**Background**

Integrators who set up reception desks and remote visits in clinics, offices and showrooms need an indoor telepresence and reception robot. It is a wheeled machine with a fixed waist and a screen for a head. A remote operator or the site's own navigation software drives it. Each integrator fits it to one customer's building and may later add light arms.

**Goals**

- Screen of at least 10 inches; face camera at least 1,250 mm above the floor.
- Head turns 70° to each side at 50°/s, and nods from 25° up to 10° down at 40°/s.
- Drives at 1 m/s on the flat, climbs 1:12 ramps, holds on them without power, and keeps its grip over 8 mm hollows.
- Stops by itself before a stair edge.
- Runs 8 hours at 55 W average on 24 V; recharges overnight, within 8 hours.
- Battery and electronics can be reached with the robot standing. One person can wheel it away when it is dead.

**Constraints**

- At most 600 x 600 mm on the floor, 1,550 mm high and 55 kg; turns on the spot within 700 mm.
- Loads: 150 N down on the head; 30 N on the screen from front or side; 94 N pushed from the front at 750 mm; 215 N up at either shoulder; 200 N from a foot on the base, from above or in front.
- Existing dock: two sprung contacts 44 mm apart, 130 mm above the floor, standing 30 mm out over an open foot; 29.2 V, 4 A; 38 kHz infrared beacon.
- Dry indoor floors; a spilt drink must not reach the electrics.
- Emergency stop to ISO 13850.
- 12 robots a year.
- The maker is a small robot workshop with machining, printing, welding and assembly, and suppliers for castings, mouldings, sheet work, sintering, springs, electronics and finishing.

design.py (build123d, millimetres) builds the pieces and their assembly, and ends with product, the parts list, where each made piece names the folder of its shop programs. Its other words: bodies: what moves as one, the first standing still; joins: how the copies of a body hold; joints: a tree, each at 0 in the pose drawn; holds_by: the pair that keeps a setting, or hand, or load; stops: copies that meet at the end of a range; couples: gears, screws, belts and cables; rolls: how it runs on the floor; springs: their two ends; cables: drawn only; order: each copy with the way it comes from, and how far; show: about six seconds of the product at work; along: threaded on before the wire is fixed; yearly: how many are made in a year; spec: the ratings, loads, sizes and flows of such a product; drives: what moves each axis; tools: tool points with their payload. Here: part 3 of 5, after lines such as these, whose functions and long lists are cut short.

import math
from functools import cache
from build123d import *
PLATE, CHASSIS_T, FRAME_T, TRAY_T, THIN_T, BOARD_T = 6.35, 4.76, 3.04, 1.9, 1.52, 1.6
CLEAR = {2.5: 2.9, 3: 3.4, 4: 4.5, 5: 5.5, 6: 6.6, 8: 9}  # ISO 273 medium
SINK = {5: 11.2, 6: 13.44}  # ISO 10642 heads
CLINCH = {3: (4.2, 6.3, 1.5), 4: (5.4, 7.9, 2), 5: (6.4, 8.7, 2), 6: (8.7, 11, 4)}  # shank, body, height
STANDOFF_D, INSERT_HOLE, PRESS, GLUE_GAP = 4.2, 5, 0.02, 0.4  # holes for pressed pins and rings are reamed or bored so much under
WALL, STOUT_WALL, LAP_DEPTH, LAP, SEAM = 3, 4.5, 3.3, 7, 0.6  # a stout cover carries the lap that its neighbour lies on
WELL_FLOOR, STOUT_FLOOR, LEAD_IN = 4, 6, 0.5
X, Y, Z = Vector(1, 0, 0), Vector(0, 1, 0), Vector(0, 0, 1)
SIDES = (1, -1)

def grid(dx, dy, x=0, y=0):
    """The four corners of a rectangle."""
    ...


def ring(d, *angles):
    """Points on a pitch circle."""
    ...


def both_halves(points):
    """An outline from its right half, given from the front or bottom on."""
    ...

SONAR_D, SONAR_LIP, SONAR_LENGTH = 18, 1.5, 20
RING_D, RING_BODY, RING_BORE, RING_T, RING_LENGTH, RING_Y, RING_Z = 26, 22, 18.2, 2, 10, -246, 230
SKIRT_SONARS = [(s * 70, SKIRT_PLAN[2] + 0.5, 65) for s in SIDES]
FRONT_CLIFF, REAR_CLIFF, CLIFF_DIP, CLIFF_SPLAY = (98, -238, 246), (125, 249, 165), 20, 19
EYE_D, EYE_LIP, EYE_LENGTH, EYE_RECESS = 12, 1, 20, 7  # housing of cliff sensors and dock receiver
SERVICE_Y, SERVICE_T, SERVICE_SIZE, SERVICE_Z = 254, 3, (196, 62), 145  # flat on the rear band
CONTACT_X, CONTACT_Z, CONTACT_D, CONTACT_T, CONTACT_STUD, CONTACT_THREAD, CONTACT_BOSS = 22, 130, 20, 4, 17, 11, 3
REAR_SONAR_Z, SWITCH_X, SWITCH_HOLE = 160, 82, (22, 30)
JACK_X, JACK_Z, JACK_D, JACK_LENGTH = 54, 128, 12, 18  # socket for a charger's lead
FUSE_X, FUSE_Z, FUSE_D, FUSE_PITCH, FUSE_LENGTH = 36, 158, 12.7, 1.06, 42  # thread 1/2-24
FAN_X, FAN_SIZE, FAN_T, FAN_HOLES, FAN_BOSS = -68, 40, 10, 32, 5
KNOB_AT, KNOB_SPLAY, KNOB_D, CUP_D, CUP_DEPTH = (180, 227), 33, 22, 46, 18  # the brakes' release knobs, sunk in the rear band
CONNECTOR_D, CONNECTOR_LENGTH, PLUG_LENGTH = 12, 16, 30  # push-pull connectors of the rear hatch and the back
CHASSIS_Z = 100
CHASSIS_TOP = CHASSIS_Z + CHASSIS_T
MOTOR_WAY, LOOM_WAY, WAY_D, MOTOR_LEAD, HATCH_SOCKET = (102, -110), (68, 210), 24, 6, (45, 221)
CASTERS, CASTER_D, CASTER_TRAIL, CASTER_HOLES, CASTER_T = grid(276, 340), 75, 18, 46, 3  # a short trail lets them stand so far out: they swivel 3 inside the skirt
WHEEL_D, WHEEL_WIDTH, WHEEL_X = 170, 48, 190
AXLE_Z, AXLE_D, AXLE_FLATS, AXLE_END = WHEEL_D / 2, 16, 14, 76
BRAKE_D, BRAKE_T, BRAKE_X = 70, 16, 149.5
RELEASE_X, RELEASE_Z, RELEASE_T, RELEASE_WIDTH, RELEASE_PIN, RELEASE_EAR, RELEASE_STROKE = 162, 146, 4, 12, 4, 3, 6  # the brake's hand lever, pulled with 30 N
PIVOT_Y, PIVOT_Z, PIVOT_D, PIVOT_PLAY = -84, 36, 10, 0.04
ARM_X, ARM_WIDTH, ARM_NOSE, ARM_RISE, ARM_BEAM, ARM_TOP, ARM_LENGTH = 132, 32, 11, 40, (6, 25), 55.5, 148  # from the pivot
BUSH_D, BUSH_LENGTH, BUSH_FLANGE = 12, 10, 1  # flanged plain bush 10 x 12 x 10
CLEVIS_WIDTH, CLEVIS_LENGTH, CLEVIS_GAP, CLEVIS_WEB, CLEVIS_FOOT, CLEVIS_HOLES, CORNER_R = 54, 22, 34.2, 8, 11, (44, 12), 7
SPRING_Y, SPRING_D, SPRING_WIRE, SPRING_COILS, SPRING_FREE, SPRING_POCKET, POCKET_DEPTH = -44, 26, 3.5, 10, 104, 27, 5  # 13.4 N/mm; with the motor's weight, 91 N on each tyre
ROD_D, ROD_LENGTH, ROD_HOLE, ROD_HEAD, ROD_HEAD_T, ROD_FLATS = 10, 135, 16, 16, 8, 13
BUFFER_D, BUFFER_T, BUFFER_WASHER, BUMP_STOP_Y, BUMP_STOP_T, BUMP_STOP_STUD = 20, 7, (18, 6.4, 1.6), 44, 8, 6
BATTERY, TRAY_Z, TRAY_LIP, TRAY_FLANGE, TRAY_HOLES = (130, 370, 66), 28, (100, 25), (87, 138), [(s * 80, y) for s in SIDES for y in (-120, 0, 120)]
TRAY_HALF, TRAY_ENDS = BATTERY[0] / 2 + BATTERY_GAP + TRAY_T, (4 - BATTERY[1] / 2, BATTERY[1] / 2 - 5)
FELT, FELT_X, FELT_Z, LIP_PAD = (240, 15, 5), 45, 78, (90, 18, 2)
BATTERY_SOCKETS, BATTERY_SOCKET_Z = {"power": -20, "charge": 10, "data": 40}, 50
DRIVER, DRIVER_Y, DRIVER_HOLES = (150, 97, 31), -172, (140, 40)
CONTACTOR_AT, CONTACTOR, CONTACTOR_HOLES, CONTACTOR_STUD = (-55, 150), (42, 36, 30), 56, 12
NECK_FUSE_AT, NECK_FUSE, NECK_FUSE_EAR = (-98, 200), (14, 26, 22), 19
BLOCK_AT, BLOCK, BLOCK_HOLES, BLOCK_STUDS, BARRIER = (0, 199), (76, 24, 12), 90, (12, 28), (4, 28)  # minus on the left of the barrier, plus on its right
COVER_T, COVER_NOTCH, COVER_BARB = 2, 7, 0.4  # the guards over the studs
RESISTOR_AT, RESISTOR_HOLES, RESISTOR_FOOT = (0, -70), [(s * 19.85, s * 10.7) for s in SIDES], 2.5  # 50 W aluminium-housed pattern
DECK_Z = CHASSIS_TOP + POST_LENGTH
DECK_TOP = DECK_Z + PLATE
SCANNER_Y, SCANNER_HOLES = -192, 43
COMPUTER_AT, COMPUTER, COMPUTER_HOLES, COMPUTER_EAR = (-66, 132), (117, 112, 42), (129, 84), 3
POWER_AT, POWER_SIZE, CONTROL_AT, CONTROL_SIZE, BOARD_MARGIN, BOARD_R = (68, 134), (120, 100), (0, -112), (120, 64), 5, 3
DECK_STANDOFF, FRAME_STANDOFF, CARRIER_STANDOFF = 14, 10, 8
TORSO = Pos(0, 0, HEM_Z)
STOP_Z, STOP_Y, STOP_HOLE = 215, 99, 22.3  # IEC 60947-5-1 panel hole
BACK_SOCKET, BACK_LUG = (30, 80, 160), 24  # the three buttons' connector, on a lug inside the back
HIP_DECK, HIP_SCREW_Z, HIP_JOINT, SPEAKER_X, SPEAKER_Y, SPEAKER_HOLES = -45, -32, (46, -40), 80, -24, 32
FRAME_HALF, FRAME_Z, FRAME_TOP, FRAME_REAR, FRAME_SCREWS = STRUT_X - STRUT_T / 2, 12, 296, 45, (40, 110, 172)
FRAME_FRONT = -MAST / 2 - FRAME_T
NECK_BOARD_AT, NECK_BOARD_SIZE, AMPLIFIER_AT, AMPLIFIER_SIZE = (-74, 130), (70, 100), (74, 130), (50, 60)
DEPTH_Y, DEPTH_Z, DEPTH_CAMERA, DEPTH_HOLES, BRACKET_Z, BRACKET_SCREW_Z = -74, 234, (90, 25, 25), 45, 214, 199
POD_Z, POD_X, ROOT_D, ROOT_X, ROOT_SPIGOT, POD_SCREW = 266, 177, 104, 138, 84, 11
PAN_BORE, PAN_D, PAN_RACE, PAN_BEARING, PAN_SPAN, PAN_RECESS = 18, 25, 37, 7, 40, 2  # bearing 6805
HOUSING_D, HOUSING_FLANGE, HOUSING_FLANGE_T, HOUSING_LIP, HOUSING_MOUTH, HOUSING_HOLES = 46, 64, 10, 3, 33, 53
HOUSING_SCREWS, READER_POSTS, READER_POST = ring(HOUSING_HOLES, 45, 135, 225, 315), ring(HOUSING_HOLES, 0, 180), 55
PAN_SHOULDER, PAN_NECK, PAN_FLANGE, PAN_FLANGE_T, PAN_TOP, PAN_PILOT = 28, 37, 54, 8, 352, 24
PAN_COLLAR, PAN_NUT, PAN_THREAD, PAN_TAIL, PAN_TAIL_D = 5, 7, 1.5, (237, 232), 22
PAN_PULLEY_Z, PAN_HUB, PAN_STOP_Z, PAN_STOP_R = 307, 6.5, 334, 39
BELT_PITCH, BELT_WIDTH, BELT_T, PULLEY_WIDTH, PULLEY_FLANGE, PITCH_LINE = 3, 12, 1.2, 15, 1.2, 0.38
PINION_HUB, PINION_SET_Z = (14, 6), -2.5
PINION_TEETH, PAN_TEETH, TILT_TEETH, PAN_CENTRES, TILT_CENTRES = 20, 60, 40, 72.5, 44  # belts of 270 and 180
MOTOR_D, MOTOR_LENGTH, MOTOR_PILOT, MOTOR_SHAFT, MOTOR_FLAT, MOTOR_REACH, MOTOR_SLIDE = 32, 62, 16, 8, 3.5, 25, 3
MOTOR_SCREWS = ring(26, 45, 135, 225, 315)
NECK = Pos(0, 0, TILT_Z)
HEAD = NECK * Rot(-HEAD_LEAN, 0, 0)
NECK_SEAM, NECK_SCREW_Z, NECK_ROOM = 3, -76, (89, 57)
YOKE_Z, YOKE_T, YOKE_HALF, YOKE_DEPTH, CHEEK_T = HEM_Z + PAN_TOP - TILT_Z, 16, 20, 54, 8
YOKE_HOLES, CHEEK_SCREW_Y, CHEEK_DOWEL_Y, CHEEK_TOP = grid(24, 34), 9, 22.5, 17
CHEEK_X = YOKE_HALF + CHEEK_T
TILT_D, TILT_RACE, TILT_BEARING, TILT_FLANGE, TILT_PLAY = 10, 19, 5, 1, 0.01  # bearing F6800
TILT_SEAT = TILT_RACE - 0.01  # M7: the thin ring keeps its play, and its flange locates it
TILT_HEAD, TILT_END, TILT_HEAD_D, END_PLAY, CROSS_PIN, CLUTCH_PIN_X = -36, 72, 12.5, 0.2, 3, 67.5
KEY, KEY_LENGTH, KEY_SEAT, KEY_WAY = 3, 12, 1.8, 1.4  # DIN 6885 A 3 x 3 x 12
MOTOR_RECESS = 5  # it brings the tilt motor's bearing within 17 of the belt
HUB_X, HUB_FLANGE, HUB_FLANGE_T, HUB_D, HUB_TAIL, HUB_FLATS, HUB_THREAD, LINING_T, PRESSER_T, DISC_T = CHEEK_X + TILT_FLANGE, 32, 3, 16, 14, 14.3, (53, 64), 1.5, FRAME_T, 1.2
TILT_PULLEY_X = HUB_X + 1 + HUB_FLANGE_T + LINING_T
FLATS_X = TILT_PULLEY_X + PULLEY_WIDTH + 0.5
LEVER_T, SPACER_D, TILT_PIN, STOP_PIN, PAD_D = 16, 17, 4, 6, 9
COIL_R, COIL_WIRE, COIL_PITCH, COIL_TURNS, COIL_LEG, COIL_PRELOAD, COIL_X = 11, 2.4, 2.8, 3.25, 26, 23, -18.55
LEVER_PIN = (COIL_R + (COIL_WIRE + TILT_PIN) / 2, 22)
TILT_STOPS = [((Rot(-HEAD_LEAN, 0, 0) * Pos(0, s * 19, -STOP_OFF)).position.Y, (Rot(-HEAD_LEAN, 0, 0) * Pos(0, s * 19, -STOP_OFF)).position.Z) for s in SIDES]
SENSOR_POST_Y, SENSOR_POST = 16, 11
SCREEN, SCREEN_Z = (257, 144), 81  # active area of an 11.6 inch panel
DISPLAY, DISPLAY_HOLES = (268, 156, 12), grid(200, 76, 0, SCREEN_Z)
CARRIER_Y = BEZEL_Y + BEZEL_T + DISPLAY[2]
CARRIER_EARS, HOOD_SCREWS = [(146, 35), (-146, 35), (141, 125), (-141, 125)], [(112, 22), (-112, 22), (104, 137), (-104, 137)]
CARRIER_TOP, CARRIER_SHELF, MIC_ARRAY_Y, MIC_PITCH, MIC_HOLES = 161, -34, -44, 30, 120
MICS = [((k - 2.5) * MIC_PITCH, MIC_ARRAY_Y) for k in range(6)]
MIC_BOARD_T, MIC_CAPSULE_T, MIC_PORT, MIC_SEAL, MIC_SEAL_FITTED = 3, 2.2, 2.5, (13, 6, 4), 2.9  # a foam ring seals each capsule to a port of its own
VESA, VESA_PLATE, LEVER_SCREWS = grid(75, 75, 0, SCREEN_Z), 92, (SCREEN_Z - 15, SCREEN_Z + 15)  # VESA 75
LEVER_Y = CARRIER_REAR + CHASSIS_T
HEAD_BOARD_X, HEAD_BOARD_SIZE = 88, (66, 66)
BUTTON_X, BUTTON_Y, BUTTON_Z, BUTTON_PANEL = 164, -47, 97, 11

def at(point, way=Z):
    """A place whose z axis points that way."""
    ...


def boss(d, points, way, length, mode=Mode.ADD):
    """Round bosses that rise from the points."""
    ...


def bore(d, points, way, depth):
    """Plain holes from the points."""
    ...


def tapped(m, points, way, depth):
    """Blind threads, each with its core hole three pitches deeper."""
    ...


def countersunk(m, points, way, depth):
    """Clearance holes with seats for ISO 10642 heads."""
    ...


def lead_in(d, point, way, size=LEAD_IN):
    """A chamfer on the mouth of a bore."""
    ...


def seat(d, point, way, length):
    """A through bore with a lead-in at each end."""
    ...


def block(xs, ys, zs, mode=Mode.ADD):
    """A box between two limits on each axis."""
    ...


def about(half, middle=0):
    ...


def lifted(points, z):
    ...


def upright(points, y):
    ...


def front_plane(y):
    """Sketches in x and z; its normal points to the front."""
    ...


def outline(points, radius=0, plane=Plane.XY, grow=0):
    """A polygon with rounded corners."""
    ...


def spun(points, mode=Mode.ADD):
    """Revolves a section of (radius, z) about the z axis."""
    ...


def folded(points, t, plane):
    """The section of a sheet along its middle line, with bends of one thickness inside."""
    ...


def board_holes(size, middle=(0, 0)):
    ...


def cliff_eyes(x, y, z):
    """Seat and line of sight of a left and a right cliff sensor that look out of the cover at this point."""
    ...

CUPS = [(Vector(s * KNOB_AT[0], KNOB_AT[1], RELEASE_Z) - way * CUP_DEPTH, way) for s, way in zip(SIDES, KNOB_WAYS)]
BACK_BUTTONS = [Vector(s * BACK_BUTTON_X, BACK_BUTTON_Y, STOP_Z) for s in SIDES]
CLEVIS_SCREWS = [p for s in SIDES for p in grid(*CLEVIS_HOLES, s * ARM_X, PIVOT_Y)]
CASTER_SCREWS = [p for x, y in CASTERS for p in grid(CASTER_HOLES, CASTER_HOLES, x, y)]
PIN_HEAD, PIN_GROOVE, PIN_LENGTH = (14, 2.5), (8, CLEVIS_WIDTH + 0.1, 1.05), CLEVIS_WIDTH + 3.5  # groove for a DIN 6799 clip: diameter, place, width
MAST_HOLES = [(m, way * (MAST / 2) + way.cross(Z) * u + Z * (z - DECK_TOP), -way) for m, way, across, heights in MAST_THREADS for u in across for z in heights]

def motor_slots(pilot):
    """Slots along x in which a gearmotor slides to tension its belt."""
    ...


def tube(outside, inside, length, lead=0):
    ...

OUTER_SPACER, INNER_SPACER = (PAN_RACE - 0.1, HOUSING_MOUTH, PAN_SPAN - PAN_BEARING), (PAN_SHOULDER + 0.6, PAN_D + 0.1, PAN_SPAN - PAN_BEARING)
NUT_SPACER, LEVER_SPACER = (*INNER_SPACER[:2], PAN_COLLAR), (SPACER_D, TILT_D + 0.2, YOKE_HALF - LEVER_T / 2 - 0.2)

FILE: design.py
def make_inner_spacer():
    return tube(*INNER_SPACER, 0.3)


def make_nut_spacer():
    return tube(*NUT_SPACER, 0.3)


# ================================================================ tilt joint
CHEEK_THREAD, DOWEL_DEPTH, NECK_THREAD, PILOT_DEPTH = 10, 7, 9, 2.5
CHEEK_SCREWS, CHEEK_DOWELS = ([(s * y, YOKE_Z + YOKE_T / 2) for s in SIDES] for y in (CHEEK_SCREW_Y, CHEEK_DOWEL_Y))
CHEEK_EDGE = both_halves([(YOKE_DEPTH / 2, YOKE_Z), (YOKE_DEPTH / 2, 2), (12, CHEEK_TOP)])
SENSOR_POSTS, SENSOR_STOPS = [(s * SENSOR_POST_Y, 0) for s in SIDES], [(-y, z) for y, z in TILT_STOPS]
CHEEK_BORE, CHEEK_SEAT, STOP_SLIP = 14.5, TILT_BEARING - TILT_FLANGE + 0.5, STOP_PIN + 0.03
DOWEL_SLOT = (TILT_PIN + 1, TILT_PIN + 0.02)  # one dowel locates a cheek in a reamed hole; the other only clocks it, in this slot


def make_yoke_base():
    with BuildPart() as p:
        block(about(YOKE_HALF), about(YOKE_DEPTH / 2), (0, YOKE_T))
        seat(PAN_BORE, (0, 0, 0), Z, YOKE_T)
        bore(PAN_PILOT, [(0, 0, 0)], Z, PILOT_DEPTH)
        lead_in(PAN_PILOT, (0, 0, 0), Z)
        bore(CLEAR[4], lifted(YOKE_HOLES, 0), Z, YOKE_T)
        for s in SIDES:
            tapped(4, [(s * YOKE_HALF, y, z - YOKE_Z) for y, z in CHEEK_SCREWS], X * -s, CHEEK_THREAD)
            bore(TILT_PIN - PRESS, [(s * YOKE_HALF, y, z - YOKE_Z) for y, z in CHEEK_DOWELS], X * -s, DOWEL_DEPTH)
    return p.part


def motor_recess():
    with BuildSketch() as s:
        with Locations(Location((0, -TILT_CENTRES), 90)):
            add(motor_slots(MOTOR_D + 1))
    return s.sketch


def cheek(pilot, stops, stop_hole, posts=(), recess=0):
    """A side of the yoke, from the tilt axis; its z points outward."""
    with BuildPart() as p:
        with BuildSketch():
            add(outline(CHEEK_EDGE, 3))
            with Locations(Location((0, -TILT_CENTRES), 90)):
                add(motor_slots(pilot), mode=Mode.SUBTRACT)
            with Locations(CHEEK_DOWELS[1]):
                SlotOverall(*DOWEL_SLOT, mode=Mode.SUBTRACT)
        extrude(amount=CHEEK_T)
        if recess:
            extrude(motor_recess(), recess, mode=Mode.SUBTRACT)
        bore(CHEEK_BORE, [(0, 0, 0)], Z, CHEEK_T)
        lead_in(CHEEK_BORE, (0, 0, 0), Z)
        bore(TILT_SEAT, [(0, 0, CHEEK_T)], -Z, CHEEK_SEAT)
        lead_in(TILT_SEAT, (0, 0, CHEEK_T), -Z)
        bore(CLEAR[4], lifted(CHEEK_SCREWS, 0), Z, CHEEK_T)
        bore(TILT_PIN, lifted(CHEEK_DOWELS[:1], 0), Z, CHEEK_T)
        bore(stop_hole, lifted(stops, 0), Z, CHEEK_T)
        if posts:
            bore(3, lifted(posts, 0), Z, CHEEK_T)
        for s in SIDES:
            tapped(3, [(s * YOKE_DEPTH / 2, NECK_SCREW_Z, CHEEK_T / 2)], X * -s, NECK_THREAD)
    return p.part


def make_motor_cheek():
    return cheek(MOTOR_PILOT + 0.4, TILT_STOPS, STOP_SLIP, recess=MOTOR_RECESS)


def make_sensor_cheek():
    return cheek(MOTOR_D + 1, SENSOR_STOPS, STOP_PIN - PRESS, SENSOR_POSTS)


MAGNET = (6, 2.5)
TILT_SHAFT = [(TILT_HEAD_D / 2, TILT_HEAD), (TILT_HEAD_D / 2, -HUB_X), ((TILT_D - TILT_PLAY) / 2, -HUB_X), ((TILT_D - TILT_PLAY) / 2, TILT_END - 0.6), (TILT_D / 2 - 0.6, TILT_END)]


def key_outline(x):
    with BuildSketch(Plane.YZ.offset(x)) as s:
        SlotOverall(KEY_LENGTH, KEY, rotation=90)
    return s.sketch


def make_tilt_shaft():
    with BuildPart() as p:
        spun([(0, TILT_HEAD), *TILT_SHAFT, (0, TILT_END)])
        bore(MAGNET[0] + 0.1, [(0, 0, TILT_HEAD)], Z, MAGNET[1])
        extrude(key_outline(TILT_D / 2 - KEY_SEAT), KEY, mode=Mode.SUBTRACT)
        bore(CROSS_PIN, [(-TILT_D, 0, CLUTCH_PIN_X)], X, 2 * TILT_D)
        lead_in(CROSS_PIN, (TILT_D / 2, 0, CLUTCH_PIN_X), -X)
    return p.part


def make_key():
    with BuildPart() as p:
        extrude(key_outline(TILT_D / 2 - KEY_SEAT), KEY)
    return p.part


CLUTCH_HUB = [(TILT_HEAD_D / 2, END_PLAY), (TILT_HEAD_D / 2, 1), (HUB_FLANGE / 2, 1), (HUB_FLANGE / 2, 1 + HUB_FLANGE_T), (HUB_D / 2, 1 + HUB_FLANGE_T), (HUB_D / 2, HUB_THREAD[1] - HUB_X - 1),
              (HUB_TAIL / 2, HUB_THREAD[1] - HUB_X), (HUB_TAIL / 2, TILT_END - HUB_X - 0.5), (HUB_TAIL / 2 - 0.5, TILT_END - HUB_X)]


def make_clutch_hub():
    """A spring pin holds it on the shaft; a nut on its M16 x 1.5 and a disc spring squeeze the pulley between two linings, to slip at 4 N m."""
    with BuildPart() as p:
        spun([(0, END_PLAY), *CLUTCH_HUB, (0, CLUTCH_HUB[-1][1])])
        seat(TILT_D, (0, 0, END_PLAY), Z, CLUTCH_HUB[-1][1] - END_PLAY)
        for s in SIDES:
            block((s * HUB_FLATS / 2, s * HUB_D), about(HUB_D), (FLATS_X - HUB_X, TILT_END), Mode.SUBTRACT)
        bore(CROSS_PIN, [(-HUB_D, 0, CLUTCH_PIN_X - HUB_X)], X, 2 * HUB_D)
        lead_in(CROSS_PIN, (HUB_TAIL / 2, 0, CLUTCH_PIN_X - HUB_X), -X)
    return p.part


def make_pressure_plate():
    """It slides on the hub's flats, so that both linings carry torque and none of it reaches the nut."""
    with BuildPart() as p:
        boss(HUB_FLANGE, [(0, 0, 0)], Z, PRESSER_T)
        with BuildSketch():
            Circle((HUB_D + 0.3) / 2)
            Rectangle(HUB_FLATS + 0.3, HUB_FLANGE, mode=Mode.INTERSECT)
        extrude(amount=PRESSER_T, mode=Mode.SUBTRACT)
    return p.part


LEVER_EDGE, LEVER_R, LEVER_THREAD = [(-6, -25), (6, -25), (6, -9), (15, -2), (15, 6), (22, 26), (-32, SCREEN_Z + 25), (LEVER_Y, SCREEN_Z + 25), (LEVER_Y, SCREEN_Z - 25), (-15, 26), (-15, -2), (-6, -9)], 5, 13

def make_head_lever():
    """From the tilt axis up to the head; its tail plays between the padded stops. Its x points to the rear."""
    with BuildPart() as p:
        extrude(outline(LEVER_EDGE, LEVER_R), LEVER_T / 2, both=True)
        seat(TILT_D, (0, 0, -LEVER_T / 2), Z, LEVER_T)
        bore(TILT_PIN - PRESS, [(*LEVER_PIN, -LEVER_T / 2)], Z, LEVER_T)
        block((0, TILT_D / 2 + KEY_WAY), about(KEY / 2), about(LEVER_T), Mode.SUBTRACT)
        tapped(5, [(LEVER_Y, z, 0) for z in LEVER_SCREWS], X, LEVER_THREAD)
    return p.part


def make_lever_spacer():
    return tube(*LEVER_SPACER, 0.5)


def make_head_spring():
    """It winds tighter as the head nods, and so carries the head's weight."""
    with BuildPart() as p:
        with BuildLine() as wire:
            coil = Helix(COIL_PITCH, COIL_PITCH * COIL_TURNS, COIL_R)
            Line(coil @ 0 - Y * COIL_LEG, coil @ 0)
            Line(coil @ 1, coil @ 1 - X * COIL_LEG)
        with BuildSketch(wire.wire() ^ 0):
            Circle(COIL_WIRE / 2)
        sweep(path=wire.wire())
    return p.part


# ================================================================ inside of the head
CARRIER_STANDOFFS = [p for s in SIDES for p in board_holes(HEAD_BOARD_SIZE, (s * HEAD_BOARD_X, SCREEN_Z))]
MIC_SCREWS = [(s * MIC_HOLES / 2, MIC_ARRAY_Y) for s in SIDES]


def make_head_plate():
    with BuildPart() as p:
        with BuildSketch():
            RectangleRounded(VESA_PLATE, VESA_PLATE, 8)
        extrude(amount=CHASSIS_T)
        bore(CLEAR[4], [(x, z - SCREEN_Z, 0) for x, z in VESA], Z, CHASSIS_T)
        countersunk(5, [(0, z - SCREEN_Z, CHASSIS_T) for z in LEVER_SCREWS], -Z, CHASSIS_T)
    return p.part


def make_carrier():
    """Behind the display, with ears for the rim and a shelf for the microphones."""
    mid, top = THIN_T / 2, CARRIER_TOP - 13
    (low_x, low_z), _, (high_x, high_z), _ = CARRIER_EARS
    edge = [(124, 12), (low_x + 6, low_z - 12), (low_x + 6, low_z + 20), (130, BUTTON_Z - 18), (130, BUTTON_Z + 6), (high_x + 6, high_z - 9), (high_x + 6, high_z + 7), (124, top)]
    with BuildPart() as p:
        extrude(outline(both_halves(edge), 4, front_plane(THIN_T)), THIN_T)
        extrude(folded([(mid, top), (mid, CARRIER_TOP - mid), (CARRIER_SHELF - CARRIER_Y, CARRIER_TOP - mid)], THIN_T, Plane.YZ), 88, both=True)
        bore(CLEAR[3], upright([*CARRIER_EARS, *DISPLAY_HOLES], 0), Y, THIN_T)
        bore(CLEAR[4], upright(VESA, 0), Y, THIN_T)
        bore(STANDOFF_D, upright([*CARRIER_STANDOFFS, *HOOD_SCREWS], 0), Y, THIN_T)
        bore(CLINCH[3][0], [(x, y - CARRIER_Y, CARRIER_TOP) for x, y in MIC_SCREWS], -Z, THIN_T)
        with BuildSketch(Plane.XZ):
            with Locations((HEAD_BOARD_X, SCREEN_Z), (-HEAD_BOARD_X, SCREEN_Z)):
                RectangleRounded(40, 40, 8)
        extrude(amount=-THIN_T, mode=Mode.SUBTRACT)
    return p.part


def make_microphone_seal():
    return tube(*MIC_SEAL)


# ================================================================ circuit boards
def bare_board(size):
    with BuildPart() as p:
        with BuildSketch():
            RectangleRounded(*size, BOARD_R)
        extrude(amount=BOARD_T)
        bore(3.2, lifted(board_holes(size), 0), Z, BOARD_T)
    return p.part


def make_power_board():
    return bare_board(POWER_SIZE)


def make_control_board():
    return bare_board(CONTROL_SIZE)


def make_neck_board():
    return bare_board(NECK_BOARD_SIZE)


# ================================================================ bought units
RELEASE_ARM = RELEASE_Z - AXLE_Z


def make_hub_stator():
    """Axle, stator and spring-applied brake of a hub motor, with an ear for the release cable's sheath; z points outward, and x down."""
    shoulder, brake = ARM_X + ARM_WIDTH / 2 - WHEEL_X, BRAKE_X - WHEEL_X
    with BuildPart() as p:
        spun([(0, 19), (AXLE_D / 2, 19), (AXLE_D / 2, 13), (54, 13), (54, -13), (AXLE_D / 2, -13), (AXLE_D / 2, -AXLE_END), (0, -AXLE_END)])
        boss(BRAKE_D, [(0, 0, brake)], Z, BRAKE_T)
        with BuildSketch(Plane.XY.offset(brake)):
            SlotCenterPoint((-RELEASE_ARM / 2, 0), (0, 0), RELEASE_WIDTH)
        extrude(amount=RELEASE_EAR)
        bore(2, [(-RELEASE_ARM, 0, brake)], Z, RELEASE_EAR)
        for s in SIDES:
            block((s * AXLE_FLATS / 2, s * AXLE_D), about(AXLE_D), (-AXLE_END, shoulder), Mode.SUBTRACT)
            bore(RELEASE_PIN + 0.1, [(0, s * BRAKE_D / 2, RELEASE_X - WHEEL_X)], Y * -s, 6.1)
    return p.part


def make_brake_lever():
    """A stirrup on two pins in the brake: drawn inward, it lifts the armature off the disc."""
    r, z = BRAKE_D / 2, RELEASE_X - WHEEL_X
    with BuildPart() as p:
        with BuildSketch(Plane.XY.offset(z)):
            Circle(r + 8)
            SlotCenterPoint((-RELEASE_ARM / 2, 0), (0, 0), RELEASE_WIDTH)
            Circle(r + 1.5, mode=Mode.SUBTRACT)
            with Locations((RELEASE_PIN, 0)):
                Rectangle(BRAKE_D, 2 * BRAKE_D, align=(Align.MIN, Align.CENTER), mode=Mode.SUBTRACT)
        extrude(amount=RELEASE_T / 2, both=True)
        for s in SIDES:
            boss(RELEASE_PIN - 0.02, [(0, s * (r + 3), z)], Y * -s, 9)
    return p.part


CONTROL_LENGTH = 30


def make_release_sleeve():
    """The fixed part of a pull control; z points out of the panel."""
    with BuildPart() as p:
        spun([(3.05, 2), (8, 2), (8, 0), (6, 0), (6, -20), (4, -22), (4, -CONTROL_LENGTH), (1, -CONTROL_LENGTH), (1, -18), (4.05, -18), (4.05, RELEASE_STROKE - 16), (3.05, RELEASE_STROKE - 16)])
    return p.part


def make_release_knob():
    r = KNOB_D / 2
    with BuildPart() as p:
        spun([(0, 16), (r - 2, 16), (r, 14), (r, 11), (5, 8), (5, 3), (3, 3), (3, -16), (4, -16), (4, -18), (0, -18)])
    return p.part


def make_hub_rotor():
    r = AXLE_D / 2 + 0.04
    with BuildPart() as p:
        spun([(0, 24), (16, 24), (22, 20), (58, 18), (62, 22), (66, 22), (66, -22), (62, -22), (58, -18), (22, -20), (16, -24), (r, -24), (r, -13.2), (55, -13.2), (55, 13.2), (r, 13.2), (r, 19.5), (0, 19.5)])
    return p.part


def make_tyre():
    with BuildPart() as p:
        add(tube(WHEEL_D, 132, WHEEL_WIDTH).moved(Pos(0, 0, -WHEEL_WIDTH / 2)))
        fillet([e for e in p.edges().filter_by(GeomType.CIRCLE) if e.radius > 80], 12)
        for z in (-7, 7):
            spun([(WHEEL_D / 2 - 2, z - 1.5), (WHEEL_D, z - 1.5), (WHEEL_D, z + 1.5), (WHEEL_D / 2 - 2, z + 1.5)], Mode.SUBTRACT)
    return p.part


CASTER_DROP = CHASSIS_Z - CASTER_D / 2


def make_caster_plate():
    with BuildPart() as p:
        with BuildSketch():
            RectangleRounded(60, 60, 6)
        extrude(amount=-CASTER_T)
        spun([(0, -CASTER_T), (21, -CASTER_T), (21, -10), (6, -10), (6, -16), (10, -16), (10, -19), (0, -19)])
        bore(CLEAR[5], lifted(grid(CASTER_HOLES, CASTER_HOLES), 0), -Z, CASTER_T)
    return p.part


def make_caster_fork():
    with BuildPart() as p:
        boss(46, [(0, 0, -15.95)], Z, 5.9)
        for s in SIDES:
            extrude(outline([(-16, -15), (17, -15), (CASTER_TRAIL + 10, -CASTER_DROP), (CASTER_TRAIL + 5, -CASTER_DROP - 9), (CASTER_TRAIL - 9, -CASTER_DROP - 9)], plane=Plane.YZ.offset(s * 14)), 1.3, both=True)
            boss(12, [(s * 15, CASTER_TRAIL, -CASTER_DROP)], X * s, 2.5)
        boss(8, [(-15, CASTER_TRAIL, -CASTER_DROP)], X, 30)
        bore(12.1, [(0, 0, 0)], -Z, 17)
    return p.part


def make_caster_wheel():
    with BuildPart() as p:
        spun([(4.04, 12.5), (10, 12.5), (12, 8), (27, 8), (29, 12), (CASTER_D / 2, 12), (CASTER_D / 2, -12), (29, -12), (27, -8), (12, -8), (10, -12.5), (4.04, -12.5)])
        fillet([e for e in p.edges().filter_by(GeomType.CIRCLE) if e.radius > 36], 5)
    return p.part


def make_bush():
    with BuildPart() as p:
        spun([(PIVOT_D / 2 + 0.02, BUSH_FLANGE), (9, BUSH_FLANGE), (9, 0), (BUSH_D / 2, 0), (BUSH_D / 2, BUSH_FLANGE - BUSH_LENGTH), (PIVOT_D / 2 + 0.02, BUSH_FLANGE - BUSH_LENGTH)])
    return p.part


def case(size, z=0, radius=3, mode=Mode.ADD):
    """A round-cornered box that stands on z."""
    with BuildSketch(Plane.XY.offset(z)) as s:
        RectangleRounded(size[0], size[1], radius)
    extrude(s.sketch, size[2], mode=mode)


def socket(point, way, width=12, height=7):
    """A keyed socket with its plug."""
    with Locations(Plane(Vector(point), x_dir=way.cross(Z) if abs(way.Z) < 0.5 else X, z_dir=way)):
        Box(width, height, 6, align=(Align.CENTER, Align.CENTER, Align.MIN))
        Box(width / 3, height + 2, 4, align=(Align.CENTER, Align.CENTER, Align.MIN))


def make_battery():
    with BuildPart() as p:
        case(BATTERY, radius=6)
        chamfer(p.faces().sort_by(Axis.Z)[-1].edges(), 2)
        for name, size in (("power", (18, 9)), ("charge", (11, 6)), ("data", (9, 5))):
            socket((BATTERY_SOCKETS[name], BATTERY[1] / 2, BATTERY_SOCKET_Z - TRAY_Z - TRAY_T), Y, *size)
        for s in SIDES:  # finger grips
            block(about(14, s * 30), (BATTERY[1] / 2 - 12, BATTERY[1] / 2), (28, 40), Mode.SUBTRACT)
    return p.part


def make_wheel_driver():
    with BuildPart() as p:
        case((*DRIVER[:2], 3))
        case((DRIVER[0] - 22, DRIVER[1], DRIVER[2] - 3), 3)
        for k in range(-5, 6):
            block(about(3, 11 * k), about(DRIVER[1]), (DRIVER[2] - 5, DRIVER[2]), Mode.SUBTRACT)
        bore(CLEAR[4], lifted(grid(*DRIVER_HOLES), 0), Z, 3)
        for s in SIDES:
            socket((s * (DRIVER[0] / 2 - 11), 0, 15), X * s, 24, 10)
            socket((s * (DRIVER[0] / 2 - 11), -36, 15), X * s, 16, 9)
        socket((0, DRIVER[1] / 2, 15), Y, 14, 8)
    return p.part


def switchgear(size, holes, studs, stud):
    """A body on a foot with two screw holes, studs with their nuts, and a slot in each end for its cover's barb."""
    case((holes + 12, 18, 3))
    case(size)
    for s in SIDES:
        block((s * (size[0] / 2 - 1), s * size[0]), about(6), (size[2] - 4.5, size[2] - 2), Mode.SUBTRACT)
    boss(stud[0], [(s * x, 0, size[2]) for x in studs for s in SIDES], Z, stud[1])
    bore(CLEAR[4], [(s * holes / 2, 0, 0) for s in SIDES], Z, 3)


def make_contactor():
    with BuildPart() as p:
        switchgear(CONTACTOR, CONTACTOR_HOLES, (CONTACTOR_STUD,), (7, 6))
        block(about(1), about(12), (CONTACTOR[2], CONTACTOR[2] + 8))
    return p.part


def make_terminal_block():
    """Two M5 studs a pole, with room for rings of 13 across; the barrier stands above the nuts."""
    with BuildPart() as p:
        switchgear(BLOCK, BLOCK_HOLES, BLOCK_STUDS, (9, 8))
        block(about(BARRIER[0] / 2), about(BLOCK[1] / 2), (0, BARRIER[1]))
    return p.part


def stud_cover(size, room, notches):
    """A guard that clips over a body and its studs, with notches for the leads at both ends and at the given places along its sides."""
    length, width, top = size
    with BuildPart() as p:
        case((length + 2 * COVER_T, width + 2 * COVER_T, room + COVER_T + 4), top - 4, 3 + COVER_T)
        case((length, width, room + 4), top - 4, mode=Mode.SUBTRACT)
        block(about(length), about(COVER_NOTCH / 2), (top, top + room), Mode.SUBTRACT)
        for s in SIDES:
            extrude(outline([(s * length / 2, top - 4), (s * (length / 2 - COVER_BARB), top - 2.5), (s * (length / 2 - COVER_BARB), top - 2.05), (s * length / 2, top - 2.05)], plane=Plane.XZ), 5, both=True)
        for x, side in notches:
            block(about(COVER_NOTCH / 2, x), (0, side * width), (top, top + room), Mode.SUBTRACT)
    return p.part


def make_contactor_cover():
    return stud_cover(CONTACTOR, 8, [(-CONTACTOR_STUD, 1)])


def make_terminal_cover():
    inner, outer = BLOCK_STUDS
    return stud_cover(BLOCK, BARRIER[1] - BLOCK[2], [*grid(2 * inner, 2), (-outer, -1)])


def make_neck_fuse():
    """A blade fuse under a cap, with an ear for one screw."""
    with BuildPart() as p:
        case((NECK_FUSE[0] - 2, NECK_FUSE[1] - 2, NECK_FUSE[2]))
        case((*NECK_FUSE[:2], 8), NECK_FUSE[2] - 8)
        with BuildSketch():
            SlotCenterPoint((0, -NECK_FUSE_EAR / 2), (0, 0), 11)
        extrude(amount=3)
        bore(CLEAR[4], [(0, -NECK_FUSE_EAR, 0)], Z, 3)
    return p.part


def make_brake_resistor():
    with BuildPart() as p:
        case((50, 14, 15), radius=1)
        for x, y in RESISTOR_HOLES:
            block(about(5, x), (0, math.copysign(14, y)), (0, RESISTOR_FOOT))
        boss(3, [(-35, 0, 8)], X, 70)
        bore(3.2, lifted(RESISTOR_HOLES, 0), Z, RESISTOR_FOOT)
    return p.part


def make_fuse_holder():
    """Its slotted cap faces z; one tab at its tip and one at its side."""
    r = FUSE_D / 2
    with BuildPart() as p:
        spun([(0, 9), (6.5, 9), (7, 3), (8.7, 3), (8.7, 0), (r, 0), (r, -12), (5.5, -12), (5.5, -24), (3.8, -24), (3.8, 6 - FUSE_LENGTH), (2, 6 - FUSE_LENGTH), (2, -FUSE_LENGTH), (0, -FUSE_LENGTH)])
        block(about(8), about(0.6), (7, 9), Mode.SUBTRACT)
        block((-5.6, -4.8), about(2.4), (8 - FUSE_LENGTH, -22))
    return p.part


def make_fuse_boot():
    """Over both tabs of the fuse holder; one lead leaves at its side and one at its end."""
    end = -FUSE_LENGTH - 5
    with BuildPart() as p:
        spun([(5.2, -13), (7, -13), (11, -21), (11, end), (0, end), (0, end + 1.5), (9.5, end + 1.5), (9.5, -21.5), (7.5, -19), (5.2, -19)])
        bore(5.2, [(0, 0, 1.5 - FUSE_LENGTH)], X, 12)
        bore(5.2, [(-6.5, 0, end)], Z, 2)
    return p.part


def make_eye():
    """A cliff sensor or the dock receiver; it looks along z."""
    r = EYE_D / 2
    with BuildPart() as p:
        spun([(0, 0.5), (r - 1.5, 0.5), (r - 1, 1), (r + EYE_LIP, 1), (r + EYE_LIP, 0), (r, 0), (r, 1 - EYE_LENGTH), (r - 1, -EYE_LENGTH), (0, -EYE_LENGTH)])
    return p.part


def make_charge_socket():
    r = JACK_D / 2
    with BuildPart() as p:
        spun([(0, -1), (1, -1), (1, -8), (3, -8), (3, 2), (r + 1.5, 2), (r + 1.5, 0), (r, 0), (r, -12), (r - 1.5, -12), (r - 1.5, -JACK_LENGTH), (0, -JACK_LENGTH)])
    return p.part


def make_bump_stop():
    """Rubber on a stud, which points along z."""
    with BuildPart() as p:
        boss(BUFFER_D, [(0, 0, 0)], -Z, BUMP_STOP_T)
        boss(5, [(0, 0, 0)], Z, BUMP_STOP_STUD)
    return p.part


def make_sonar():
    with BuildPart() as p:
        spun([(0, SONAR_LIP - 0.6), (7, SONAR_LIP - 0.6), (7.5, SONAR_LIP), (SONAR_D / 2 + 1, SONAR_LIP), (SONAR_D / 2 + 1, 0), (SONAR_D / 2, 0), (SONAR_D / 2, 1 - SONAR_LENGTH), (SONAR_D / 2 - 1, -SONAR_LENGTH), (0, -SONAR_LENGTH)])
    return p.part


SCANNER_THREADS = [(2.5, (x, y, 0), Z, 6) for x, y in grid(SCANNER_HOLES, SCANNER_HOLES)]
DEPTH_THREADS = [(3, (s * DEPTH_HOLES / 2, 0, 0), Z, 6) for s in SIDES]
MOTOR_THREADS = [(3, (x, y, 0), -Z, 6) for x, y in MOTOR_SCREWS]
DISPLAY_THREADS = [(m, (x, z - SCREEN_Z, 0), Z, 7.5) for m, points in ((3, DISPLAY_HOLES), (4, VESA)) for x, z in points]
PINION_THREADS = [(3, (0, MOTOR_FLAT, PINION_SET_Z), Y, PINION_HUB[0] / 2 - MOTOR_FLAT)]
PAN_PULLEY_THREADS = [(4, (0, PAN_SHOULDER / 2 - 0.5, PULLEY_WIDTH + PAN_HUB / 2), Y, 6.5)]


def threaded(holes):
    for m, point, way, depth in holes:
        bore(m, [point], way, depth)


def make_scanner():
    with BuildPart() as p:
        case((56, 56, 22), radius=8)
        spun([(0, 22), (22, 22), (22, 38), (19, 41), (0, 41)])
        socket((0, 28, 10), Y)
        threaded(SCANNER_THREADS)
    return p.part


def make_computer():
    with BuildPart() as p:
        case(COMPUTER, radius=8)
        for k in range(-5, 6):
            block(about(2.5, 9 * k), about(COMPUTER[1]), (COMPUTER[2] - 8, COMPUTER[2]), Mode.SUBTRACT)
        for x in (-40, -20, 0, 20, 40):
            socket((x, COMPUTER[1] / 2, 18), Y, 13, 6)
        for s in SIDES:
            block(about(COMPUTER_HOLES[0] / 2 + 5), about(7, s * COMPUTER_HOLES[1] / 2), (0, COMPUTER_EAR))
        bore(CLEAR[4], lifted(grid(*COMPUTER_HOLES), 0), Z, COMPUTER_EAR)
    return p.part


def make_fan():
    with BuildPart() as p:
        case((FAN_SIZE, FAN_SIZE, FAN_T), radius=4)
        bore(FAN_SIZE - 2, [(0, 0, 0)], Z, FAN_T)
        boss(20, [(0, 0, 0)], Z, FAN_T - 1)
        with PolarLocations(14.5, 4):
            Box(11, 2, 1.5, align=(Align.CENTER, Align.CENTER, Align.MIN))
        with Locations((0, 0, 5.5)), PolarLocations(13.5, 7):
            Box(9, 8, 0.8, rotation=(35, 0, 0))
        bore(CLEAR[3], lifted(grid(FAN_HOLES, FAN_HOLES), 0), Z, FAN_T)
    return p.part


def make_main_switch():
    w, h = SWITCH_HOLE
    with BuildPart() as p:
        case((w + 3, h + 3, 2), radius=1)
        block(about(w / 2 - 0.1), about(h / 2 - 0.1), (-22, 0))
        extrude(outline([(-12, 2), (12, 2), (12, 7), (0, 4), (-12, 3)], plane=Plane.YZ), 8.5, both=True)
        for s in SIDES:
            extrude(outline([(s * (h / 2 - 1), -SERVICE_T - 0.05), (s * (h / 2 + 0.5), -SERVICE_T - 0.05), (s * (h / 2 - 1), -SERVICE_T - 9)], plane=Plane.YZ), 4, both=True)
            block(about(3.2), about(0.4, s * 7), (-30, -22))
    return p.part


def make_switch_boot():
    """Stretched over the main switch's body; it covers both tabs."""
    w, h = SWITCH_HOLE
    with BuildPart() as p:
        case((w + 3, h + 3, 23), -36, 2)
        block(about(w / 2 - 0.7), about(h / 2 - 0.9), (-34.5, 0), Mode.SUBTRACT)
        bore(5.2, [(0, s * 7, -36) for s in SIDES], Z, 2)
    return p.part


def make_panel_socket():
    """Its mouth faces z; a groove in it takes the plug's latch."""
    r = CONNECTOR_D / 2
    with BuildPart() as p:
        spun([(4.05, 1.5), (4.55, 2), (r + 1.5, 2), (r + 1.5, 0), (r, 0), (r, -12), (r - 1.5, -12), (r - 1.5, -CONNECTOR_LENGTH), (0, -CONNECTOR_LENGTH), (0, -10.5), (4.05, -10.5),
              (4.05, -9.6), (4.6, -9.6), (4.6, -7.45), (4.05, -7.45)])
    return p.part


def make_cable_plug():
    """As it sits in its socket; four sprung fingers latch it."""
    r = CONNECTOR_D / 2
    with BuildPart() as p:
        spun([(0, PLUG_LENGTH), (r - 1.5, PLUG_LENGTH), (r, PLUG_LENGTH - 8), (r, 2), (4, 2), (4, -7.5), (4.4, -7.5), (4.4, -8.2), (3.8, -10), (3.4, -10), (3.4, 2), (0, 2)])
        with Locations((0, 0, -4.5)), PolarLocations(0, 2, 0, 180):
            Box(10, 1.2, 11, mode=Mode.SUBTRACT)
    return p.part


def make_stop_button():
    with BuildPart() as p:
        spun([(0, 24), (12, 23), (20, 19), (20, 13), (11, 11), (11, 7), (15, 6), (15, 0), (11, 0), (11, -14), (10, -14), (10, -42), (0, -42)])
    return p.part


def make_head_button():
    with BuildPart() as p:
        spun([(0, 14), (3.5, 13.5), (6, 11), (6.5, 6), (9, 4), (9, 0), (6, 0), (6, -BUTTON_PANEL - 6), (0, -BUTTON_PANEL - 6)])
    return p.part


def make_ring_terminal():
    with BuildPart() as p:
        add(tube(10, 5.3, 0.8))
        block(about(2), (-12, -4), (0, 0.8))
        boss(4.5, [(0, -10, 2.25)], -Y, 9)
    return p.part


def grommet(panel, lead=0):
    """Open, or closed by a membrane that grips a lead."""
    r = WAY_D / 2
    with BuildPart() as p:
        spun([(r - 2, 2), (r + 2.5, 2), (r + 2.5, 0), (r, 0), (r, -panel), (r + 0.7, -panel), (r - 0.5, -panel - 2), (r - 2, -panel - 2)])
        if lead:
            spun([(lead / 2, -panel - 2), (r - 1, -panel - 2), (r - 1, 1 - panel), (lead / 2, 1 - panel)])
    return p.part


def make_cable_bush():
    r = PAN_BORE / 2 - 0.05
    with BuildPart() as p:
        spun([(r - 0.8, 0.4), (r - 0.4, 0.8), (r + 1.5, 0.8), (r + 1.5, 0), (r, 0), (r, -11.5), (r - 0.4, -12), (r - 0.8, -12)])
    return p.part


def make_speaker():
    """Its cone faces -z."""
    with BuildPart() as p:
        case((40, 40, 2), radius=4)
        spun([(0, 2), (18, 2), (11, 10), (13, 10), (13, 19), (0, 19)])
        spun([(0, 0), (16, 0), (6, 6), (0, 5)], Mode.SUBTRACT)
        bore(CLEAR[3], lifted(grid(SPEAKER_HOLES, SPEAKER_HOLES), 0), Z, 2)
    return p.part


def make_depth_camera():
    """It looks along z."""
    with BuildPart() as p:
        case(DEPTH_CAMERA, radius=11)
        bore(9, [(x, 0, DEPTH_CAMERA[2]) for x in (-31, -12, 12, 31)], -Z, 1)
        socket((DEPTH_CAMERA[0] / 2 - 1, 0, 8), X, 6, 5)
        threaded(DEPTH_THREADS)
    return p.part


def make_lamp():
    with BuildPart() as p:
        boss(5.8, [(0, 0, 0)], Z, 1)
        boss(5, [(0, 0, 1)], Z, 7.6)
        fillet(p.edges().sort_by(Axis.Z)[-1], 2.4)
        block(about(1.5), about(0.25), (-4, 0))
    return p.part


def make_microphone():
    with BuildPart() as p:
        boss(9.7, [(0, 0, 0)], Z, 6)
    return p.part


def module(size, parts):
    """A ready-made board with its larger parts: x, y, length, width, height."""
    with BuildPart() as p:
        add(bare_board(size))
        for x, y, length, width, height in parts:
            block(about(length / 2, x), about(width / 2, y), (BOARD_T, BOARD_T + height))
    return p.part


def make_amplifier():
    return module(AMPLIFIER_SIZE, [(0, 0, 20, 22, 11), (0, 24, 22, 8, 9), (0, -24, 22, 8, 9), (18, 0, 8, 24, 10)])


def make_head_computer():
    return module(HEAD_BOARD_SIZE, [(0, 3, 36, 36, 12), (0, -27, 40, 9, 8), (0, 28, 36, 7, 6), (27, 0, 9, 34, 8)])


def make_display_driver():
    return module(HEAD_BOARD_SIZE, [(0, 0, 18, 18, 2), (0, -27, 36, 9, 7), (-27, 0, 9, 30, 7), (24, 4, 10, 10, 8)])


def make_display():
    """From the middle of its back; it faces z."""
    with BuildPart() as p:
        case(DISPLAY, radius=2)
        threaded(DISPLAY_THREADS)
    return p.part


def make_face_camera():
    with BuildPart() as p:
        case((30, 9, 5), -5, 1)
        boss(5.6, [(0, 0, 0)], Z, 2)
    return p.part


def make_microphone_array():
    with BuildPart() as p:
        case((170, 16, MIC_BOARD_T))
        boss(MIC_SEAL[1], [(x, 0, MIC_BOARD_T) for x, y in MICS], Z, MIC_CAPSULE_T)
        bore(CLEAR[3], [(x, 0, 0) for x, y in MIC_SCREWS], Z, MIC_BOARD_T)
    return p.part


def make_gearmotor():
    with BuildPart() as p:
        spun([(MOTOR_SHAFT / 2 + 0.03, 2), (MOTOR_PILOT / 2, 2), (MOTOR_PILOT / 2, 0), (MOTOR_D / 2, 0), (MOTOR_D / 2, -27), (14.5, -27), (14.5, 2 - MOTOR_LENGTH), (12.5, -MOTOR_LENGTH), (0, -MOTOR_LENGTH),
              (0, -8.1), (5.6, -8.1), (5.6, -5.9), (MOTOR_SHAFT / 2 + 0.03, -5.9)])
        threaded(MOTOR_THREADS)
    return p.part


def make_gearmotor_shaft():
    with BuildPart() as p:
        spun([(0, MOTOR_REACH), (MOTOR_SHAFT / 2 - 0.5, MOTOR_REACH), (MOTOR_SHAFT / 2, MOTOR_REACH - 0.5), (MOTOR_SHAFT / 2, -6), (5.5, -6), (5.5, -8), (0, -8)])
        block(about(MOTOR_SHAFT), (MOTOR_FLAT, MOTOR_SHAFT), (3, MOTOR_REACH), Mode.SUBTRACT)
    return p.part


def pulley_radius(teeth):
    return teeth * BELT_PITCH / math.tau - PITCH_LINE


def toothed(teeth, flange_z):
    """The ring of teeth, with its one flange."""
    r = pulley_radius(teeth)
    with BuildSketch() as s:
        Circle(r)
        with PolarLocations(r - 0.3, teeth, 180 / teeth):
            Circle(0.9, mode=Mode.SUBTRACT)
    extrude(s.sketch, PULLEY_WIDTH)
    boss(2 * r + 4, [(0, 0, flange_z)], Z, PULLEY_FLANGE)


def pulley(teeth, hole, hub=0, threads=()):
    with BuildPart() as p:
        toothed(teeth, PULLEY_WIDTH - PULLEY_FLANGE)
        if hub:
            boss(hole + 12, [(0, 0, PULLEY_WIDTH)], Z, hub)
        bore(hole, [(0, 0, 0)], Z, PULLEY_WIDTH + hub)
        threaded(threads)
    return p.part


def make_pinion():
    """The flat in its bore carries the torque; the set screw lies in the hub, beside the belt."""
    with BuildPart() as p:
        toothed(PINION_TEETH, 0)
        boss(PINION_HUB[0], [(0, 0, 0)], -Z, PINION_HUB[1])
        with BuildSketch():
            Circle(MOTOR_SHAFT / 2 + 0.01)
            with Locations((0, MOTOR_FLAT + 0.01)):
                Rectangle(MOTOR_SHAFT, MOTOR_SHAFT, align=(Align.CENTER, Align.MIN), mode=Mode.SUBTRACT)
        extrude(amount=PULLEY_WIDTH, both=True, mode=Mode.SUBTRACT)
        threaded(PINION_THREADS)
    return p.part


def belt(teeth, centres):
    """Round the large pulley at the origin and the pinion on x."""
    large, small = pulley_radius(teeth), pulley_radius(PINION_TEETH)
    turn = math.degrees(math.acos((large - small) / centres))
    with BuildPart() as p:
        for more, mode in ((BELT_T, Mode.ADD), (0, Mode.SUBTRACT)):
            a, b = ring(2 * (large + more), turn, -turn), [(x + centres, y) for x, y in ring(2 * (small + more), turn, -turn)]
            with BuildSketch(Plane.XY.offset((PULLEY_WIDTH - BELT_WIDTH) / 2)):
                with BuildLine():
                    ThreePointArc(a[0], (-large - more, 0), a[1])
                    Line(a[1], b[1])
                    ThreePointArc(b[1], (centres + small + more, 0), b[0])
                    Line(b[0], a[0])
                make_face()
            extrude(amount=BELT_WIDTH, mode=mode)
    return p.part


def make_locknut():
    with BuildPart() as p:
        spun([(PAN_D / 2, 0), (16, 0), (19, 1.7), (19, PAN_NUT), (PAN_D / 2, PAN_NUT)])
        with PolarLocations(19, 4, 45):
            Box(4, 5, 2 * PAN_NUT, mode=Mode.SUBTRACT)
    return p.part


def make_pan_reader():
    with BuildPart() as p:
        case((HOUSING_HOLES + 10, 42, BOARD_T), -BOARD_T, 6)
        block(about(3), (13, 18), (0, 1.2))
        block(about(6), (13, 20), (-BOARD_T - 4, -BOARD_T))
        bore(23, [(0, 0, 0)], -Z, BOARD_T)
        bore(3.2, lifted(READER_POSTS, 0), -Z, BOARD_T)
    return p.part


def make_tilt_reader():
    with BuildPart() as p:
        case((2 * SENSOR_POST_Y + 8, 22, BOARD_T), -BOARD_T)
        block(about(2.5), about(2.5), (0, 1.5))
        block(about(6), (-10, -4), (-BOARD_T - 4, -BOARD_T))
        bore(3.2, lifted(SENSOR_POSTS, 0), -Z, BOARD_T)
    return p.part


def make_flanged_ring():
    with BuildPart() as p:
        spun([(6.7, TILT_FLANGE), (10.5, TILT_FLANGE), (10.5, 0), (TILT_RACE / 2, 0), (TILT_RACE / 2, TILT_FLANGE - TILT_BEARING), (6.7, TILT_FLANGE - TILT_BEARING)])
    return p.part


def make_disc_spring():
    with BuildPart() as p:
        spun([(8.15, DISC_T), (15.75, 0.8), (15.75, 0), (8.15, DISC_T - 0.8)])
    return p.part


def hex_post(length, m=3):
    """A spacer: a stud below z = 0 and a thread in its top."""
    with BuildPart() as p:
        with BuildSketch():
            RegularPolygon(CAP_HEADS[m][0] / 2, 6, major_radius=False, rotation=30)
        extrude(amount=length)
        boss(m, [(0, 0, 0)], -Z, 2 * m)
        bore(m, [(0, 0, length)], -Z, 2 * m + 1)
    return p.part


# ================================================================ standard parts
CAP_HEADS = {2.5: (4.5, 2), 3: (5.5, 2.5), 4: (7, 3), 5: (8.5, 4), 6: (10, 5), 8: (13, 6)}  # across, key
BUTTON_HEADS = {3: (5.7, 2), 4: (7.6, 2.5), 5: (9.5, 3), 6: (10.5, 4)}
NUTS = {"ISO4032 M5": (5, 8, 4.7), "ISO7040 M8": (8, 13, 6.8), "ISO4035 M16x1.5": (16, 24, 8)}  # thread, across flats, height


def key_socket(key, top, depth):
    with BuildSketch(Plane.XY.offset(top)) as s:
        RegularPolygon(key / 2, 6, major_radius=False)
    extrude(s.sketch, -depth, mode=Mode.SUBTRACT)

@cache
def standard(name):
    """A screw, nut, pin or clip by its name."""
    kind, size = name.split()
    d, length = [*map(float, size.lstrip("M").split("x")), 0][:2]
    tip = [(d / 2, min(0.12 * d, 0.6) - length), (d / 2 - min(0.12 * d, 0.6), -length), (0, -length)]
    with BuildPart() as p:
        if kind == "ISO4762":
            r = CAP_HEADS[d][0] / 2
            spun([(0, d), (r - 0.09 * d, d), (r, 0.9 * d), (r, 0), (d / 2, 0), *tip])
            key_socket(CAP_HEADS[d][1], d, 0.55 * d)
        elif kind == "ISO7380":
            r = BUTTON_HEADS[d][0] / 2
            spun([(0, 0.55 * d), (0.4 * r, 0.55 * d), (0.9 * r, 0.22 * d), (r, 0.08 * d), (r, 0), (d / 2, 0), *tip])
            key_socket(BUTTON_HEADS[d][1], 0.55 * d, 0.35 * d)
        elif kind == "ISO10642":
            spun([(0, 0), (SINK[d] / 2, 0), (d / 2, (d - SINK[d]) / 2), *tip])
            key_socket(BUTTON_HEADS[d][1], 0, 0.44 * d)
        elif kind in ("ISO7045", "TAPPING"):
            point = [(d / 2, 0.8 * d - length), (0.1 * d, -length), (0, -length)] if kind == "TAPPING" else tip
            spun([(0, 0.82 * d), (0.62 * d, 0.82 * d), (0.94 * d, 0.48 * d), (0.94 * d, 0), (d / 2, 0), *point])
            with Locations((0, 0, 0.82 * d)), PolarLocations(0, 2, 0, 180):
                Box(d, 0.22 * d, 0.8 * d, mode=Mode.SUBTRACT)
        elif kind == "ISO4026":
            spun([(0, 0), (d / 2, 0), *tip])
            key_socket(d / 2, 0, d / 2)
        elif kind in ("ISO2338", "ISO8734"):
            boss(d, [(0, 0, 0)], Z, length)
            chamfer(p.edges().filter_by(GeomType.CIRCLE), d / 10)
        elif kind == "CLINCH":
            shank, body, height = CLINCH[d]
            spun([(d / 2, height), (body / 2, height), (body / 2, 0), (shank / 2, 0), (shank / 2, -0.9), (d / 2, -0.9)])
        elif kind == "STANDOFF":
            add(tube(STANDOFF_D, d, length))
        elif kind == "INSERT":
            add(tube(INSERT_HOLE, d, length).moved(Pos(0, 0, -length)))
        elif kind == "ISO8752":
            add(tube(d, 0.6 * d, length, 0.25))
            block((0, d), about(0.1), (0, length), Mode.SUBTRACT)
        elif kind == "MAGNET":
            boss(d, [(0, 0, 0)], Z, length)
        elif kind == "DIN6799":
            add(tube(2 * d, d, 1))
            extrude(outline([(0.43 * d, 0), (0.43 * d, 0.3 * d), (0.6 * d, d), (-0.6 * d, d), (-0.43 * d, 0.3 * d), (-0.43 * d, 0)]), 1, mode=Mode.SUBTRACT)
        else:
            d, flats, height = NUTS[name]
            with BuildSketch():
                RegularPolygon(flats / 2, 6, major_radius=False)
            extrude(amount=height)
            if kind == "ISO7040":
                spun([(0, height), (6.1, height), (5.2, 9.2), (0, 9.2)])
            bore(d, [(0, 0, 0)], Z, 2 * height)
    return p.part


# ================================================================ places
HALF_TURN = Rot(0, 0, 180)
PAIR = (Location(), HALF_TURN)
ACROSS = Plane.YZ.location  # z to the right, x to the rear, y up
TO_FRONT, TO_REAR = Plane.XZ.location, HALF_TURN * Plane.XZ.location  # z to the front or to the rear, y up
ARMS = [Pos(s * ARM_X, PIVOT_Y, PIVOT_Z) for s in SIDES]
WHEELS = [half * Pos(WHEEL_X, 0, AXLE_Z) * Rot(0, 90, 0) for half in PAIR]
KNOBS = [at(*cup) for cup in CUPS]
PINS = [Pos(s * (ARM_X + CLEVIS_WIDTH / 2), PIVOT_Y, PIVOT_Z) * Rot(0, s * 90, 0) for s in SIDES]
RODS = [Pos(s * ARM_X, SPRING_Y, 0) for s in SIDES]
ROD_END = DECK_Z - ROD_LENGTH
CLAMP_Z = AXLE_Z + AXLE_FLATS / 2
CONTACTS = [Pos(s * CONTACT_X, SERVICE_Y + CONTACT_BOSS, CONTACT_Z) * TO_REAR for s in SIDES]
SERVICE_INNER = SERVICE_Y - SERVICE_T
TERMINAL_Y = SERVICE_INNER - NUTS["ISO4032 M5"][2]  # between two nuts, so that no plastic lies in its grip
FUSE = Pos(FUSE_X, SERVICE_Y, FUSE_Z) * TO_REAR
JACK = Pos(JACK_X, SERVICE_Y, JACK_Z) * TO_REAR
MAIN_SWITCH = Pos(SWITCH_X, SERVICE_Y, SERVICE_Z) * TO_REAR
CONNECTORS = [at((*HATCH_SOCKET, CHASSIS_Z), -Z), TORSO * at(BACK_SOCKET, -Z)]
FELTS = [*(half * Pos(TRAY_T - TRAY_HALF, 0, FELT_Z) * ACROSS for half in PAIR), *(Pos(s * FELT_X, 0, CHASSIS_Z) * Rot(180, 0, 90) for s in SIDES)]
EYES = [*cliff_eyes(*FRONT_CLIFF), *cliff_eyes(*REAR_CLIFF)]
RING = Pos(0, RING_Y, RING_Z) * TO_FRONT
SONARS = [*(half * at(p, Y) for half in PAIR for p in SKIRT_SONARS), at((0, SERVICE_Y, REAR_SONAR_Z), Y), RING * Pos(0, 0, RING_T)]
DECK_BOARD_Z = DECK_Z + DECK_STANDOFF
FRAME_BOARD_Y = FRAME_FRONT + FRAME_STANDOFF
HEAD_BOARD_Y = CARRIER_Y + CARRIER_STANDOFF
NECK_BOARD = TORSO * Pos(NECK_BOARD_AT[0], FRAME_BOARD_Y, NECK_BOARD_AT[1]) * TO_REAR
SHOULDERS = [TORSO * half * Pos(0, 0, POD_Z) for half in PAIR]
PAN_MOTOR = TORSO * Pos(PAN_CENTRES, 0, FRAME_TOP)
PAN_PINION = TORSO * Pos(PAN_CENTRES, 0, PAN_PULLEY_Z)
PAN_PULLEY = TORSO * Pos(0, 0, PAN_PULLEY_Z)
READER_Z = FRAME_TOP - HOUSING_FLANGE_T - READER_POST
TILT_MOTOR = NECK * Pos(YOKE_HALF + MOTOR_RECESS, 0, -TILT_CENTRES) * ACROSS * Rot(0, 0, 90)
TILT_PINION = NECK * Pos(TILT_PULLEY_X, 0, -TILT_CENTRES) * ACROSS * Rot(0, 0, 90)
TILT_BEARINGS = [NECK * at((s * CHEEK_X, 0, 0), X * s) for s in SIDES]
PRESSER_X = TILT_PULLEY_X + PULLEY_WIDTH + LINING_T
SPRING = HEAD * Pos(COIL_X, 0, 0) * ACROSS * Rot(0, 0, -90)
BUTTON = HEAD * at((BUTTON_X, BUTTON_Y, BUTTON_Z), X)
STOP_BUTTON = TORSO * at((0, STOP_Y, STOP_Z), Y)
RESET_BUTTON, BRAKE_BUTTON = (TORSO * at(p, Y) for p in BACK_BUTTONS)
# what a ring nut holds, and the thickness of the panel under it
PANEL_PARTS = [(JACK, SERVICE_T), (RESET_BUTTON, BUTTON_PANEL), (BRAKE_BUTTON, BUTTON_PANEL), *((knob, WALL) for knob in KNOBS), *zip(CONNECTORS, (CHASSIS_T, WELL_FLOOR))]


def on_shaft(x):
    return HEAD * Pos(x, 0, 0) * ACROSS


def facing(points, way, frame=Location()):
    """Places at the points, with the heads looking that way."""
    return [frame * at(p, way) for p in points]


def paired(places):
    """Each place, and its twin half a turn round the mast."""
    return [half * p for half in PAIR for p in places]


def mast_screws(m, height, off):
    """The screws in the mast's threads at a height, through a piece of that thickness."""
    return [at(p + Z * DECK_TOP - way * off, -way) for size, p, way in MAST_HOLES if size == m and min(abs(p.Z + DECK_TOP - z) for z in height) < 1]


# name: standard and places; every screw and plain nut in metal is set with thread-locking compound
FASTENERS = {
    "Caster screw": ("ISO7380 M5x8", facing(lifted(CASTER_SCREWS, CHASSIS_Z - CASTER_T), -Z)),
    "Clevis screw": ("ISO4762 M5x12", facing(lifted(CLEVIS_SCREWS, CHASSIS_TOP), Z)),
    "Pivot clip": ("DIN6799 8", [p * Pos(0, 0, -PIN_GROOVE[1] - 1.02) for p in PINS]),
